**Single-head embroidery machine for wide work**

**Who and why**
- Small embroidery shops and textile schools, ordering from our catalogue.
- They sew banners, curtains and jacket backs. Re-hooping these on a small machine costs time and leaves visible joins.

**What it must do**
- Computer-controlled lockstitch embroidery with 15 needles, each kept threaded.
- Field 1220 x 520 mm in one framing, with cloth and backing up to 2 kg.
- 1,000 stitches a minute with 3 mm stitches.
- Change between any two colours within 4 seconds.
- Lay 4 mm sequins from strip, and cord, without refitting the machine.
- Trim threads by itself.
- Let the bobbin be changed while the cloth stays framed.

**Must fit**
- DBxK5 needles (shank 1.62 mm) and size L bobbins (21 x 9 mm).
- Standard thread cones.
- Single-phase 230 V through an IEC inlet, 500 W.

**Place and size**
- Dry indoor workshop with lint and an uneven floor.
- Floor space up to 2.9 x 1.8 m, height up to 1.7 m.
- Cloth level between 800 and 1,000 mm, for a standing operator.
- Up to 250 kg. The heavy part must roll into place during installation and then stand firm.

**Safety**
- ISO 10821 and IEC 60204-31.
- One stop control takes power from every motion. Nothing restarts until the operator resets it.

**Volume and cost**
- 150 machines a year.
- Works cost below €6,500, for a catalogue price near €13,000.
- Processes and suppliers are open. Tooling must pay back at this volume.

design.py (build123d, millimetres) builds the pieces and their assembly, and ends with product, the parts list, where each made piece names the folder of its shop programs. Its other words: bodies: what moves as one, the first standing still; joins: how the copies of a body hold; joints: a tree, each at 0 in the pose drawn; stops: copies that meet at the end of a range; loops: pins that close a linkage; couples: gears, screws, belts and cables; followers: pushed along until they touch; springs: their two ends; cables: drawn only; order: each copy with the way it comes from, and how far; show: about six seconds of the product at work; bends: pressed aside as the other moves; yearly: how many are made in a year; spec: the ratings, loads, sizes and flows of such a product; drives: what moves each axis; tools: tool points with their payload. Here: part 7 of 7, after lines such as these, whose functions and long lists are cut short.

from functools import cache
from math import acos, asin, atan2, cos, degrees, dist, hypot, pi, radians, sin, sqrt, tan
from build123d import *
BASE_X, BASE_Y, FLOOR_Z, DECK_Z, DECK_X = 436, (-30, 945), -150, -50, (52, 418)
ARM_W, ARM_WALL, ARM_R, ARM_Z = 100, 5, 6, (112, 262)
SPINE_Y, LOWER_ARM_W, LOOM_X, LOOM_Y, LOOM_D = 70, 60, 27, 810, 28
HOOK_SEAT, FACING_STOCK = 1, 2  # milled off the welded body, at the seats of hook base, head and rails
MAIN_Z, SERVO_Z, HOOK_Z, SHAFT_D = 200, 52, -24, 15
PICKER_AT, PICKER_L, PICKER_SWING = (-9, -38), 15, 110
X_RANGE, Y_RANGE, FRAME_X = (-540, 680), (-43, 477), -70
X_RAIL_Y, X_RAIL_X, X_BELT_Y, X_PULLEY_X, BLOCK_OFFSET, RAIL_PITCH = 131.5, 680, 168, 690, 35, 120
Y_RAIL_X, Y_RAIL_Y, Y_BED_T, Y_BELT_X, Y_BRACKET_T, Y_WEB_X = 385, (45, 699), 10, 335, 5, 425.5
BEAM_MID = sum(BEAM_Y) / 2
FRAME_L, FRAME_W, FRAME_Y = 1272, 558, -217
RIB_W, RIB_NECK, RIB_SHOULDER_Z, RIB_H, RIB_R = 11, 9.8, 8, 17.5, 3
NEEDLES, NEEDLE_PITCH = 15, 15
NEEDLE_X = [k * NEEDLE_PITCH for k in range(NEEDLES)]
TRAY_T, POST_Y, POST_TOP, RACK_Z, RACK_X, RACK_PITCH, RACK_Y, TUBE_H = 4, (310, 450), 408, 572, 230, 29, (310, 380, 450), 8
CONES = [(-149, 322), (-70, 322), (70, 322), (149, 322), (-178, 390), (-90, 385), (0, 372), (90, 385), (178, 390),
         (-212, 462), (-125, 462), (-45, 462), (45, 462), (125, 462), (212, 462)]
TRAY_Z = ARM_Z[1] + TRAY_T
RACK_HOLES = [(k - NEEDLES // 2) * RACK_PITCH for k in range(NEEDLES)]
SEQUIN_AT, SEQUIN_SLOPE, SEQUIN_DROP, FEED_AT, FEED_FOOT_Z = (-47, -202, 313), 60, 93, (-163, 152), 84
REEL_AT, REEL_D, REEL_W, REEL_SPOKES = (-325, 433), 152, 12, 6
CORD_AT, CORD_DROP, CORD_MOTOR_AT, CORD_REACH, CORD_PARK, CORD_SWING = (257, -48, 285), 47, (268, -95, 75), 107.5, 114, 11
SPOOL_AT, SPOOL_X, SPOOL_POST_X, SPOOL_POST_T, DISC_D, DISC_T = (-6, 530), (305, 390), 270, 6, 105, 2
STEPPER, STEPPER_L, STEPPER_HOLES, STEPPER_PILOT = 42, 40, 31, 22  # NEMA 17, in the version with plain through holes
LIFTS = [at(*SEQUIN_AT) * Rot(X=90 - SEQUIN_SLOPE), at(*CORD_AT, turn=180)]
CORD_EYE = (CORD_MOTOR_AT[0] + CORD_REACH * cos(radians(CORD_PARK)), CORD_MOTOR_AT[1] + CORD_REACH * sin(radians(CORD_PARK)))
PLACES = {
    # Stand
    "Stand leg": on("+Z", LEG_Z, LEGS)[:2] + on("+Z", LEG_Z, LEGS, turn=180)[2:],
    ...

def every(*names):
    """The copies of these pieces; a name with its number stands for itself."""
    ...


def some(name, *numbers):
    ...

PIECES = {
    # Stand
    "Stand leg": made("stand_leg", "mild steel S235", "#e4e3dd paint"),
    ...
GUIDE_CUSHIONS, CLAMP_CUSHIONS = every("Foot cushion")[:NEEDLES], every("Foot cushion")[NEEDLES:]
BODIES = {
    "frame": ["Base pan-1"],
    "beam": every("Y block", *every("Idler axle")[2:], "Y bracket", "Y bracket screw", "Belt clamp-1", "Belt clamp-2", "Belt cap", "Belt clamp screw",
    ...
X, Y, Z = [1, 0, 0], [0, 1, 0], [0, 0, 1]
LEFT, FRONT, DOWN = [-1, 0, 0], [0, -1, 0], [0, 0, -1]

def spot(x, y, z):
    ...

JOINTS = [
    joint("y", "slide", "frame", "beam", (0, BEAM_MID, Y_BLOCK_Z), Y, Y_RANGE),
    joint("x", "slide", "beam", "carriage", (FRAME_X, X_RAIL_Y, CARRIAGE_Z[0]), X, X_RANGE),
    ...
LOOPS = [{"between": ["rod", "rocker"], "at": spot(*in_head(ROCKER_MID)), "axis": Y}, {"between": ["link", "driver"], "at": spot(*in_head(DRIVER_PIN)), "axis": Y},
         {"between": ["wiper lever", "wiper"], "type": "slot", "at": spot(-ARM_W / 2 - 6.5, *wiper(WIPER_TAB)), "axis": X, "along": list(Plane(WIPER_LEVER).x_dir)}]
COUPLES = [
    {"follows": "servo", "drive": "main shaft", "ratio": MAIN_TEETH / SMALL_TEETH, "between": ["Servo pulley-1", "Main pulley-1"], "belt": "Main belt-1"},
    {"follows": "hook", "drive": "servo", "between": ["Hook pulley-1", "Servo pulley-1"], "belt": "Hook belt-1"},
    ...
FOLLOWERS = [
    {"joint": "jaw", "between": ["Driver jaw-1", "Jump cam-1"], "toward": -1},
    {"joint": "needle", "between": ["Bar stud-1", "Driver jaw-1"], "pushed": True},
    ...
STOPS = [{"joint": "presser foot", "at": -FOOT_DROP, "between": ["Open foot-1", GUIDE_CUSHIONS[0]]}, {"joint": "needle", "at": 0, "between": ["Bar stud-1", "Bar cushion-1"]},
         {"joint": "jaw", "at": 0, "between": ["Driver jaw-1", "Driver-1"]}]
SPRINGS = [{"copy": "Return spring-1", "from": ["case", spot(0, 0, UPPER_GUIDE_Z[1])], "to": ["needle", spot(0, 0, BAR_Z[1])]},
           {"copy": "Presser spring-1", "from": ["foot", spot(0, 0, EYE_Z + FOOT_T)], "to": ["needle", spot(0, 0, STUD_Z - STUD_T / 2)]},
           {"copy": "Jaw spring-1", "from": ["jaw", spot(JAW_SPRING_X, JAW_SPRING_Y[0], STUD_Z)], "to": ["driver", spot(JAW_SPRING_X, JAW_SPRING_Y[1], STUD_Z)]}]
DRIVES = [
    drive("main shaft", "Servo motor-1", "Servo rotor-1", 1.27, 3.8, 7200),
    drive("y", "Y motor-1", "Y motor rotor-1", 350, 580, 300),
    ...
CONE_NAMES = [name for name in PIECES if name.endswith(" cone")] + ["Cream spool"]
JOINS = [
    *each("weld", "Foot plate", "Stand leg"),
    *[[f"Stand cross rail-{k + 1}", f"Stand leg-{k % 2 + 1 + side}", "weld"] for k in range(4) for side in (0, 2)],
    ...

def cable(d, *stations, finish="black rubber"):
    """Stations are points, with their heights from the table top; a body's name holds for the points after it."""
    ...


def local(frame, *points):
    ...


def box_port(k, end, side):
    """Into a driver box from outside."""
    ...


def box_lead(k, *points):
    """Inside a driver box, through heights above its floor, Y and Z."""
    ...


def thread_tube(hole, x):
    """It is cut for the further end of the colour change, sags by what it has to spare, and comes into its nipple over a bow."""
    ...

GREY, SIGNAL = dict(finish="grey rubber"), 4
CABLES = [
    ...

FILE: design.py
    # Attachments
    *[cable(SIGNAL, "case", *box_lead(k, (12, -13, -95), (17, -15, -88), (17, -17, -72)), *box_port(k, 1, -1)[::-1], *local(LIFTS[k], (-36, -10, 5), (-STEPPER / 2, -5, 25))) for k in (0, 1)],
    cable(3, "case", *box_lead(0, (12, -13, -117), (17, -13, -126), (14, -12, -150)), box_port(0, 0, -1)[2]),
    cable(3, "case", *box_lead(1, (12, -13, -117), (17.5, -13, -110), (17.5, -9, -90), (17.5, -7, -70), (14, -10, -58)), box_port(1, 1, -1)[1]),
    cable(8, "case", *box_port(0, 0, -1)[::-1], (-86, -112, 116), "sequin slide", (-80, -160, 108), (-58, -186, 114), (-50, -176, 135)),
    cable(8, "case", *box_port(1, 1, -1)[1::-1], (298, -42, 262), (318, -62, 245), (322, -70, 150), "cord slide", (316, -85, 100), (CORD_MOTOR_AT[0] + STEPPER / 2, CORD_MOTOR_AT[1], 92)),
    cable(3, "case", (0, REEL_AT[0] + 58, REEL_AT[1] - 36), (0, -258, 300), (0, -250, 130), "sequin slide", (0, -228, 88), (0, -194, FEED_FOOT_Z + 3.5), finish="#c8283c plastic"),  # the flat sequin strip
    cable(2, "case", (SPOOL_X[0] + 20, SPOOL_AT[0] - 18, SPOOL_AT[1]), (316, -32, 330), (308, -18, 140), "cord slide", (255, -4, 66), "cord guide", (CORD_EYE[0] + 1, CORD_EYE[1], 60), (*CORD_EYE, 55), (*CORD_EYE, 48), finish="black fabric"),
    # Threads from the cones up to the rack
    *[cable(0.6, (x + 14, y, TRAY_Z + (166 if (x, y) == CONES[9] else 111)), (min(RACK_HOLES, key=lambda hole: abs(hole - x) if hole else RACK_X), min(RACK_Y, key=lambda bar: abs(bar - y)), RACK_Z), finish="white fabric") for x, y in CONES],
    # Thread tubes from the rack to the tension base
    *[thread_tube(hole, x) for hole, x in zip(RACK_HOLES, NEEDLE_X)],
]


def put(way, travel, *names):
    return [{"put": every(*names), "from": list(way), "travel": travel}]


def first(*names):
    return [{"put": every(*names)}]


def led(path, *names):
    return [{"put": every(*names), "path": [list(move) for move in path]}]


def wound(*names):
    return [{"put": [copy], "in_place": "wound"} for copy in every(*names)]


def own_axis(copy):
    name, _, number = copy.rpartition("-")
    return tuple(round(v, 6) + 0.0 for v in Plane(PLACES[name][int(number) - 1]).z_dir)


def fit(travel, *names):
    """Screws and other pieces that go in along their own axis, a step for each piece and direction."""
    return [step for name in names for way in dict.fromkeys(map(own_axis, every(name)))
            for step in put([v * travel / abs(travel) for v in way], abs(travel), *[copy for copy in every(name) if own_axis(copy) == way])]


def group(name, *steps):
    return [{"group": name, "steps": sum(steps, [])}]


def lift_unit(k, plate, stops, *head):
    """The lift of one attachment."""
    up, pair = own_axis(f"Lift slider-{k}"), (2 * k - 1, 2 * k)
    inward, outward = (X, LEFT) if k == 1 else (LEFT, X)
    return [*group(f"slider {k}", first(f"Lift slider-{k}"), put(up, 15, f"Lift nut-{k}"), fit(12, *some("Lift nut screw", *pair))), *group(f"carrier {k}", *head),
            *group(f"lift {k}", first(f"Lift block-{2 * k}"), put(up, 20, *some("Lift rod", *pair)), stops, put(up, 130, f"@slider {k}"), put(up, 20, f"Lift block-{2 * k - 1}"),
                   put(up, 160, f"Lift motor-{k}", f"Lift screw-{k}"), fit(50, *some("Lift motor screw", *pair)),
                   put(inward, 90, f"@carrier {k}"), fit(15, *some("Carrier screw", *pair)), put(inward, 20, plate), fit(15, *some("Lift block screw", *range(4 * k - 3, 4 * k + 1))),
                   put(outward, 20, f"Driver box-{k}"), fit(25, *some("Driver box screw", *pair)), put(outward, 25, f"Attachment board-{k}"), fit(25, *some("Attachment board screw", *pair)),
                   put(outward, 10, f"Driver box lid-{k}"), fit(12, *some("Box lid screw", *pair))),
            *put(outward, 40, f"@lift {k}"), *fit(15, *some("Side plate screw", *pair))]


def rear_bearing(k, travel):
    """It is pressed into its cap on the bench."""
    return group(f"cap {k}", first(f"Bearing cap-{k}"), put(FRONT, 15, f"Shaft bearing outer-{k + 1}", f"Shaft bearing inner-{k + 1}")) + put(Y, travel, f"@cap {k}")


LIFT_OUT = (0, 0, 120)
ORDER = sum([
    first("Foot plate"), put(Z, 20, "Stand leg"), put(Z, 600, *some("Stand cross rail", 1, 2)), put(Z, 600, *some("Stand side rail", 1, 2)),
    put(Z, 70, *some("Stand cross rail", 3, 4)), put(Z, 70, *some("Stand side rail", 3, 4)),
    *[group(f"foot {k}", first(f"Levelling foot-{k}"), put(Z, 60, f"Foot lock nut-{k}")) + put(DOWN, 45, f"@foot {k}") for k in (1, 2, 3, 4)], put(DOWN, 20, "Castor"), led([(0, 0, 10), (0, -950, 0)], "Shelf"), fit(25, "Shelf bolt"), fit(70, "Shelf nut"),
    group("body", first("Base pan"), put(Z, 110, "Spine"), put(Z, 110, "Rail bed", "Block pad"), put(Z, 110, "Deck post"), put(Z, 110, "Y motor plate"), put(FRONT, 20, "Base front"), put(Y, 20, "Base back"),
          put(Z, 20, "Column"), put(Z, 60, "Lower arm"), put(Z, 20, "Arm"), put(FRONT, 20, "Arm flange"), put(Y, 20, "Back plate"), fit(15, "Cable clip-1", "Cable clip screw-1")),
    put(Z, 50, "@body"), fit(110, "Base bolt"), fit(70, "Base nut"),
    fit(15, *some("Loom grommet", 1, 2, 3, 4), *some("Cable gland", 2, 3)), led([(0, 0, -120), (300, 0, 0)], "Cable gland-1"), fit(-10, "Head dowel"),
    *[led([(0, 0, SERVO_Z - z), (-side * LOOM_X, 0, 0), (0, 250, 0)], f"Loom grommet-{k}") for k, side, z in ((5, -1, DECK_Z), (6, 1, DECK_Z), (7, -1, ARM_Z[0]), (8, 1, ARM_Z[0]))],
    put(Z, 110, "Y rail"), fit(30, "Y rail screw"),
    *[led([(0, Y_RAIL_Y[0] - 32 - BEAM_MID - side * BLOCK_OFFSET, 0), LIFT_OUT], *some("Y block", k, k + 2)) for k, side in ((2, 1), (1, -1))], fit(30, "Y buffer", "Y home sensor"),
    # Y drive and electrics
    put(Z, 120, "Y reducer pulley"), put(X, 800, "Cross shaft"),
    led([(-40, 0, 0), LIFT_OUT], "Y motor", "Y motor rotor"), fit(125, "Y motor nut"), fit(10, "Y motor washer"), fit(30, "Y motor screw"),
    led([(30, 0, 0), LIFT_OUT], "Y motor pulley"), fit(20, "Y motor pulley screw"), wound("Y motor belt"),
    *[group(f"y bearing {k}", first(f"Y bearing block-{k}"), put((side, 0, 0), 15, f"Y bearing outer-{k}", f"Y bearing inner-{k}"))
      + led([(side * 45, 0, 0), LIFT_OUT], f"@y bearing {k}") + led([(side * 30, 0, 0), LIFT_OUT], f"Y pulley-{k}")
      + group(f"y idler {k}", first(f"Y idler block-{k}"), put((side, 0, 0), 10, f"Idler-{k}"), fit(45, f"Idler axle-{k}")) + put(Z, 110, f"@y idler {k}") for k, side in ((1, 1), (2, -1))],
    fit(70, "Y idler block washer", "Y bearing screw", "Y idler block screw"), fit(30, "Y pulley pin"),
    put(Z, 70, "Y bracket"), fit(20, "Y bracket screw"), put(Z, 20, "Belt clamp-1", "Belt clamp-2"), wound("Y belt"), put(Z, 20, "Belt cap"), fit(20, "Belt clamp screw"),
    put(Z, 110, "Motor supply", "Control supply", "Servo drive", "Stepper drive", "Controller", "Contactor", "Earth lug"), fit(70, "Unit screw", "Earth screw"), fit(40, "Mains inlet", "Inlet screw", "Mains plug"),
    # Hook and trimmer
    group("hook base", first("Hook base"), led([(0, -10, 0), (0, 0, 40)], "Hook bearing outer-1", "Hook bearing inner-1"), put(Y, 10, "Hook bearing outer-2", "Hook bearing inner-2"),
          put(Y, 120, "Hook spindle"), put(Y, 20, "Coupling"), fit(15, "Coupling screw-1"), group("hook", first("Rotary hook", "Bobbin case"), fit(7, "Hook screw")), put(FRONT, 60, "@hook"),
          put(Z, 25, "Position finger"), fit(25, "Position finger screw"), put(X, 30, "Picker motor", "Picker rotor"), fit(40, "Picker motor screw"),
          led([(-9, 0, 0), (0, -30, 0)], "Picker"), fit(15, "Picker screw"), put(DOWN, 50, "Knife motor", "Knife rotor"), fit(50, "Knife motor screw"),
          group("knife hub", first("Knife hub"), fit(10, "Knife hub screw")), put(Z, 20, "@knife hub"), put(Z, 10, "Knife spring"), fit(12, "Knife spring screw"), put(Z, 10, "Moving knife")),
    led([(0, 0, HOOK_SEAT + 0.5), (0, -35, 0), LIFT_OUT], "@hook base"), fit(60, "Hook base screw"), put(Z, 10, "Fixed knife"), put(Z, 10, "Needle plate"), fit(15, "Needle plate screw"),
    put(Y, 800, "Lower shaft"), fit(25, "Coupling screw-2"),
    # Head
    group("roller", first("Cam roller"), put(Z, 10, "Roller bearing outer", "Roller bearing inner")),
    group("bell crank", first("Bell crank"), put(DOWN, 10, "Roller spacer"), put(DOWN, 10, "@roller"), put(DOWN, 10, "Roller washer"), fit(25, "Roller screw")),
    group("main shaft", first("Main shaft"), put(FRONT, 70, "Take-up cam-1"), put(Y, 30, "@bell crank"), put(Y, 900, "Take-up cam-2"), fit(30, "Take-up cam screw")),
    group("head", first("Head"), put(FRONT, 60, "Shaft bearing outer-1", "Shaft bearing inner-1"), fit(50, "Bearing keeper"), put(FRONT, 40, "Rocker bush"), put(Y, 120, "@main shaft"), put(Y, 60, "Bell spacer"), put(X, 110, "Bell shaft"), fit(45, "Bell crank screw")),
    # The rear bearing is in place when the shaft comes, so that a tube can back its inner ring from behind
    rear_bearing(1, 20), fit(25, *some("Bearing cap screw", 1, 2, 3)), put(FRONT, 900, "@head"), fit(130, "Head screw"), fit(15, "Head grommet", "Colour grommet"),
    group("crank", first("Crank"), fit(15, "Link pin-1")), put(FRONT, 50, "@crank"), fit(40, "Crank screw"),
    put(LEFT, 30, "Jump motor", "Jump rotor"), fit(50, "Jump motor screw"), group("jump cam", first("Jump cam"), fit(10, "Jump cam screw")), led([(13, 0, 0), (0, -50, 0)], "@jump cam"),
    group("rod", first("Needle rod"), fit(10, "Link bush-1", "Link bush-2")), put(FRONT, 30, "@rod"),
    group("rocker", first("Rocker"), fit(15, "Rocker pin", "Link pin-2", "Link pin-3")), put(FRONT, 40, "@rocker"),
    group("link", first("Driver link"), fit(10, "Link bush-3", "Link bush-4")), put(FRONT, 20, "@link"),
    group("driver", first("Driver"), fit(15, "Link pin-4"), put(FRONT, 20, "Jaw spring"), put(FRONT, 20, "Driver jaw")),
    group("case rail", first("Case rail"), put(LEFT, 180, "Case block-2"), put(LEFT, 130, "Case block-1")),
    group("head face", first("Head face"), put(Y, 35, "@driver"), put(DOWN, 130, "Guide shaft"), fit(25, "Guide shaft screw"), put(FRONT, 20, "@case rail"), fit(15, "Case block screw")),
    put(FRONT, 30, "@head face"), fit(20, "Head face screw"), put(FRONT, 60, "Head lid"), fit(30, "Head lid screw"),
    put(Z, 20, "Lever rail"), fit(15, "Lever rail screw"), put(DOWN, 10, "Work lamp"), fit(15, "Work lamp screw"),
    group("wiper", first("Wiper blade"), fit(10, "Wiper stud")), put(LEFT, 60, "@wiper"), put(LEFT, 15, "Wiper guard"), fit(15, "Wiper guard screw"), put(LEFT, 20, "Wiper motor spacer"),
    group("wiper motor", first("Wiper motor", "Wiper rotor"), put(X, 25, "Wiper lever"), fit(10, "Wiper lever screw")), put(LEFT, 30, "@wiper motor"), fit(70, "Wiper motor screw"),
    # Back of the column
    rear_bearing(2, 55), fit(25, *some("Bearing cap screw", 4, 5, 6)), group("servo", first("Servo plate"), put(FRONT, 45, "Servo motor", "Servo rotor"), fit(120, "Servo screw")), put(Y, 120, "@servo"), fit(30, "Servo plate screw"),
    put(Y, 100, "Main pulley"), put(Y, 40, "Servo pulley", "Hook pulley"), fit(30, "Servo pulley screw", "Column pulley pin"), wound("Main belt", "Hook belt"),
    fit(60, "Jockey post", "Jockey roller", "Jockey washer", "Jockey screw"),
    group("belt cover", first("Belt cover"), fit(70, "Encoder nut"), put(FRONT, 70, "Belt cover lid", "Belt cover floor")), put(Y, 130, "@belt cover"), fit(12, "Belt cover screw", "Encoder grommet"),
    put(Y, 50, "Shaft encoder", "Encoder hub"), fit(25, "Encoder screw"), put(Y, 25, "Handwheel"), fit(15, "Shaft end screw"),
    # Needle case
    group("needle case", first("Needle case"), put(Y, 10, "Colour rack"), fit(20, "Colour rack screw"), put(FRONT, 40, "Bar cushion"), put(FRONT, 40, "Bar stud"), put(DOWN, 10, "Oil felt"),
          put(FRONT, 40, *GUIDE_CUSHIONS), put(FRONT, 40, "Presser foot", "Open foot"), put(FRONT, 40, "Presser spring"), put(FRONT, 40, *CLAMP_CUSHIONS), put(FRONT, 40, "Needle clamp"),
          put(Z, 250, "Needle bar"), fit(25, "Bar stud screw"), put(DOWN, 50, "Needle"), fit(20, "Needle screw"),
          put(Y, 20, "Stud guide"), fit(12, "Stud guide screw"), put(Y, 15, "Holder pad-1"), put(Y, 15, "Holder pad-2"), put(Y, 15, "Guide strip"), fit(20, "Guide strip screw"),
          put(Z, 60, "Left end spacer", "Lever spacer", "Lever collar", "Right end spacer"), put(FRONT, 90, "Take-up lever"), put(LEFT, 260, "Lever shaft"), fit(20, "Lever shaft screw", "Lever collar screw"),
          fit(15, "Cable clip-3", "Cable clip screw-3")),
    put(FRONT, 70, "@needle case"), fit(50, "Case rail screw"), put(Z, 130, "Return spring"), fit(60, "Bar cap screw"), put(X, 260, "Lower guide"), led([(0, 0, -45), (-100, 0, 0)], "Lower guide screw"),
    put(FRONT, 10, "Face plate", "Thread guide"), put(FRONT, 70, "Lever cover"), fit(12, "Face plate screw", "Thread guide screw", "Lever cover screw"),
    # The journal is pressed into its bearing on the bench; both then go into ear and cam, while an anvil backs the cam's hub through the motor's seat
    group("colour journal", first("Colour bearing outer", "Colour bearing inner"), put(X, 12, "Colour cam journal")),
    group("colour change", first("Colour bracket"), put(Z, 60, "Colour cam"), put(LEFT, 30, "@colour journal"),
          put(X, 30, "Colour motor", "Colour rotor"), fit(50, "Colour motor screw"), fit(30, "Colour cam screw")),
    led([(0, 10, 0), (0, 0, 70)], "@colour change"), fit(20, "Colour bracket screw"), put(Z, 70, "Colour cover"), fit(12, "Colour cover screw"), fit(25, "Colour knob", "Colour knob screw"),
    group("tension base", first("Tension base"), fit(10, "Tensioner", "Thread wheel", "Tube nipple"), fit(-35, "Thread board"), fit(35, "Thread board screw")),
    put(Z, 20, "Tension bracket"), fit(15, "Tension bracket screw"), put(own_axis("Tension base-1"), 80, "@tension base"), fit(15, "Tension base screw"), fit(-10, "Tension back"), fit(12, "Tension back screw", "Tension grommet"),
    # Attachments
    lift_unit(1, "Sequin plate", [], first("Feed carrier"), fit(10, "Feed stop"), group("feed lever", first("Feed lever"), fit(10, "Feed pawl")), put(LEFT, 30, "Feed motor", "Feed rotor"), fit(50, "Feed motor screw"),
              fit(20, "Feed knob", "Feed knob screw"), put(X, 35, "@feed lever"), fit(20, "Feed lever screw"),
              group("feed foot", first("Feed foot"), put(Z, 10, "Sequin cutter", "Strip brake"), fit(10, "Cutter screw", "Strip brake screw")), put(DOWN, 30, "@feed foot"), fit(15, "Feed foot screw")),
    put(X, 10, "Reel spindle"), fit(20, "Reel spindle screw"), put(X, 20, "Reel flange-1"), put(X, 20, "Sequin roll"), put(X, 20, "Reel flange-2"), fit(15, "Reel retainer"),
    lift_unit(2, "Cord plate", put(Z, 140, "Cord lift stop"), first("Cord carrier"), put(X, 10, "Cord foot"), fit(15, "Cord foot screw", "Cord guide stop"),
              put(Z, 30, "Cord motor", "Cord rotor"), fit(50, "Cord motor screw"), put(DOWN, 15, "Cord guide"), fit(10, "Cord guide screw")),
    put(X, 10, "Spool post"), fit(12, "Spool post screw"), put(X, 20, "Spool rod"), put(LEFT, 15, "Spool nut-1"),
    *[put(X, 170, copy) for copy in every("Spool nut-2", "Spool nut-3", "Spool disc-1", "Spool sleeve", "Cord spool", "Spool disc-2", "Spool nut-4")],
    # Table
    led([(0, 40, 0), (0, 0, 20)], "Deck"), fit(15, "Deck screw", "Bearer spacer"),
    group("table frame", first("Table runner"), put(Z, 40, "Table tie"), put(Z, 40, "Table bearer")), put(FRONT, 600, "@table frame"), fit(40, "Bearer screw"),
    *[group(f"prop {k}", first(f"Prop foot-{k}"), put(Z, 30, f"Prop lock nut-{k}"), put(Z, 20, f"Table prop-{k}")) + put(X, 100, f"@prop {k}") for k in (1, 2, 3)], fit(50, "Prop screw"),
    put(FRONT, 620, "Table top"), put(Z, 20, "Table wing"), put(Z, 25, "Table edge band", "Wing edge band"), fit(50, "Table screw"), put(Z, 10, "Bobbin cover"),
    # Beam and border frame
    group("beam", first("Beam"), put(Z, 60, "X rail"), fit(20, "X rail screw"), put(LEFT, 750, "X block-2"), put(LEFT, 700, "X block-1"), fit(20, "X buffer", "X home sensor", "Sensor grommet"),
          put(DOWN, 30, "X motor", "X motor rotor"), fit(110, "X motor screw"),
          group("x pulley", first("X pulley"), fit(15, "X pulley screw")), led([(0, 0, 21), (0, -40, 0)], "@x pulley"),
          fit(10, "X idler washer"), led([(0, -20, 20)], "Idler-3"), fit(45, "Idler axle-3"), fit(10, "X idler nut"),
          put(Z, 45, "X carriage"), fit(15, "X carriage screw"), wound("X belt"),
          put(Z, 50, "X belt block"), fit(20, "X belt block screw"), led([(0, 6, 0), (0, 0, 55)], "Belt clamp-3"), fit(12, "X clamp screw", "Cable clip-2", "Cable clip screw-2"),
          put(Z, 40, "Beam cover"), fit(12, "Beam cover screw"), put(X, 10, "Beam cap-1"), put(LEFT, 10, "Beam cap-2"), fit(15, "Beam cap screw")),
    led([(0, 0, 8), (-1500, 0, 0)], "@beam"), fit(15, "Beam screw"),
    group("border frame", first("Frame back rail"), put(X, 100, "Corner key-1"), put(LEFT, 100, "Corner key-3"), put(FRONT, 100, "Frame side rail"),
          group("front rail", first("Frame front rail"), put(X, 100, "Corner key-2"), put(LEFT, 100, "Corner key-4")), put(FRONT, 100, "@front rail"), fit(12, "Corner screw"),
          put(Z, 20, "Link bar"), fit(20, "Link bar screw")),
    put(LEFT, 1400, "@border frame"), fit(20, "Frame screw"), wound("Cloth"),
    led([(0, 0, 13), (-1400, 0, 0)], *every("Cloth clip")[:4]), put(Z, 20, *every("Cloth clip")[4:], "Short cloth clip"),
    # Thread stand and panel
    fit(25, "Post stud"), group("cone tray", first("Cone tray"), put(Z, 10, "Cone pin"), fit(15, "Cone pin screw", "Cone pin knob")), put(Z, 20, "@cone tray"), put(Z, 20, "Rack post"), put(Z, 20, "Rack collar"),
    put(Z, 90, *CONE_NAMES), put(Z, 45, "Rack rod"), fit(10, "Rack rod screw"), put(Z, 10, "Rack spine"), fit(20, "Rack spine screw"), put(Z, 10, "Rack bar"), fit(12, "Rack bar screw", "Pre-tensioner"),
    put(X, 20, "Panel arm"), fit(15, "Panel arm screw"), put(FRONT, 15, "Touch panel"), fit(15, "Panel screw"), fit(25, "Stop button"),
], [])

product = {
    "name": "Single-head embroidery machine, 15 needles, field 1220 x 520",
    "yearly": 150,
    "pieces": PIECES, "bodies": BODIES, "joins": JOINS, "joints": JOINTS, "loops": LOOPS, "couples": COUPLES, "followers": FOLLOWERS, "stops": STOPS, "springs": SPRINGS,
    "bends": [*[[copy, "Wiper blade-1"] for copy in every("Holder pad")], ["Knife spring-1", "Moving knife-1"], ["Sequin cutter-1", "Needle clamp-1"], ["Sequin cutter-1", "Needle bar-1"], ["Strip brake-1", "Feed foot-1"]],
    "drives": DRIVES, "cables": CABLES, "order": ORDER,
    "tools": [{"on": "Frame front rail-1", "at": spot(FRAME_X, FRAME_Y - FRAME_W / 2, RIB_H), "payload_kg": 2}],
    "show": [{"move": {"colour cam": 360 * (NEEDLES - 1), "x": 480, "y": 300}, "seconds": 1.1}, {"move": {"cord lift": -CORD_DROP}, "seconds": 0.3},
             {"move": {"cord guide": CORD_SWING}, "seconds": 0.2}, {"move": {"cord guide": 0}, "seconds": 0.2}, {"move": {"cord lift": 0}, "seconds": 0.3},
             {"move": {"colour cam": 0, "x": -200, "y": 200}, "seconds": 1.1}, {"move": {"sequin lift": -SEQUIN_DROP}, "seconds": 0.4},
             {"move": {"main shaft": 360, "x": -170, "y": 170, "sequin feed": 3.5}, "seconds": 0.8, "steady": True},
             {"move": {"main shaft": 720, "x": -140, "y": 200, "sequin feed": 0}, "seconds": 0.8, "steady": True},
             {"move": {"sequin lift": 0, "picker": PICKER_SWING, "knife": 32}, "seconds": 0.4}, {"move": {"picker": 0, "knife": 0, "wiper lever": 46}, "seconds": 0.3},
             {"move": {"wiper lever": 0, "x": 0, "y": 0}, "seconds": 0.7}],
    "spec": {"grams": 200000, "volts": 230, "watts": 500},
}
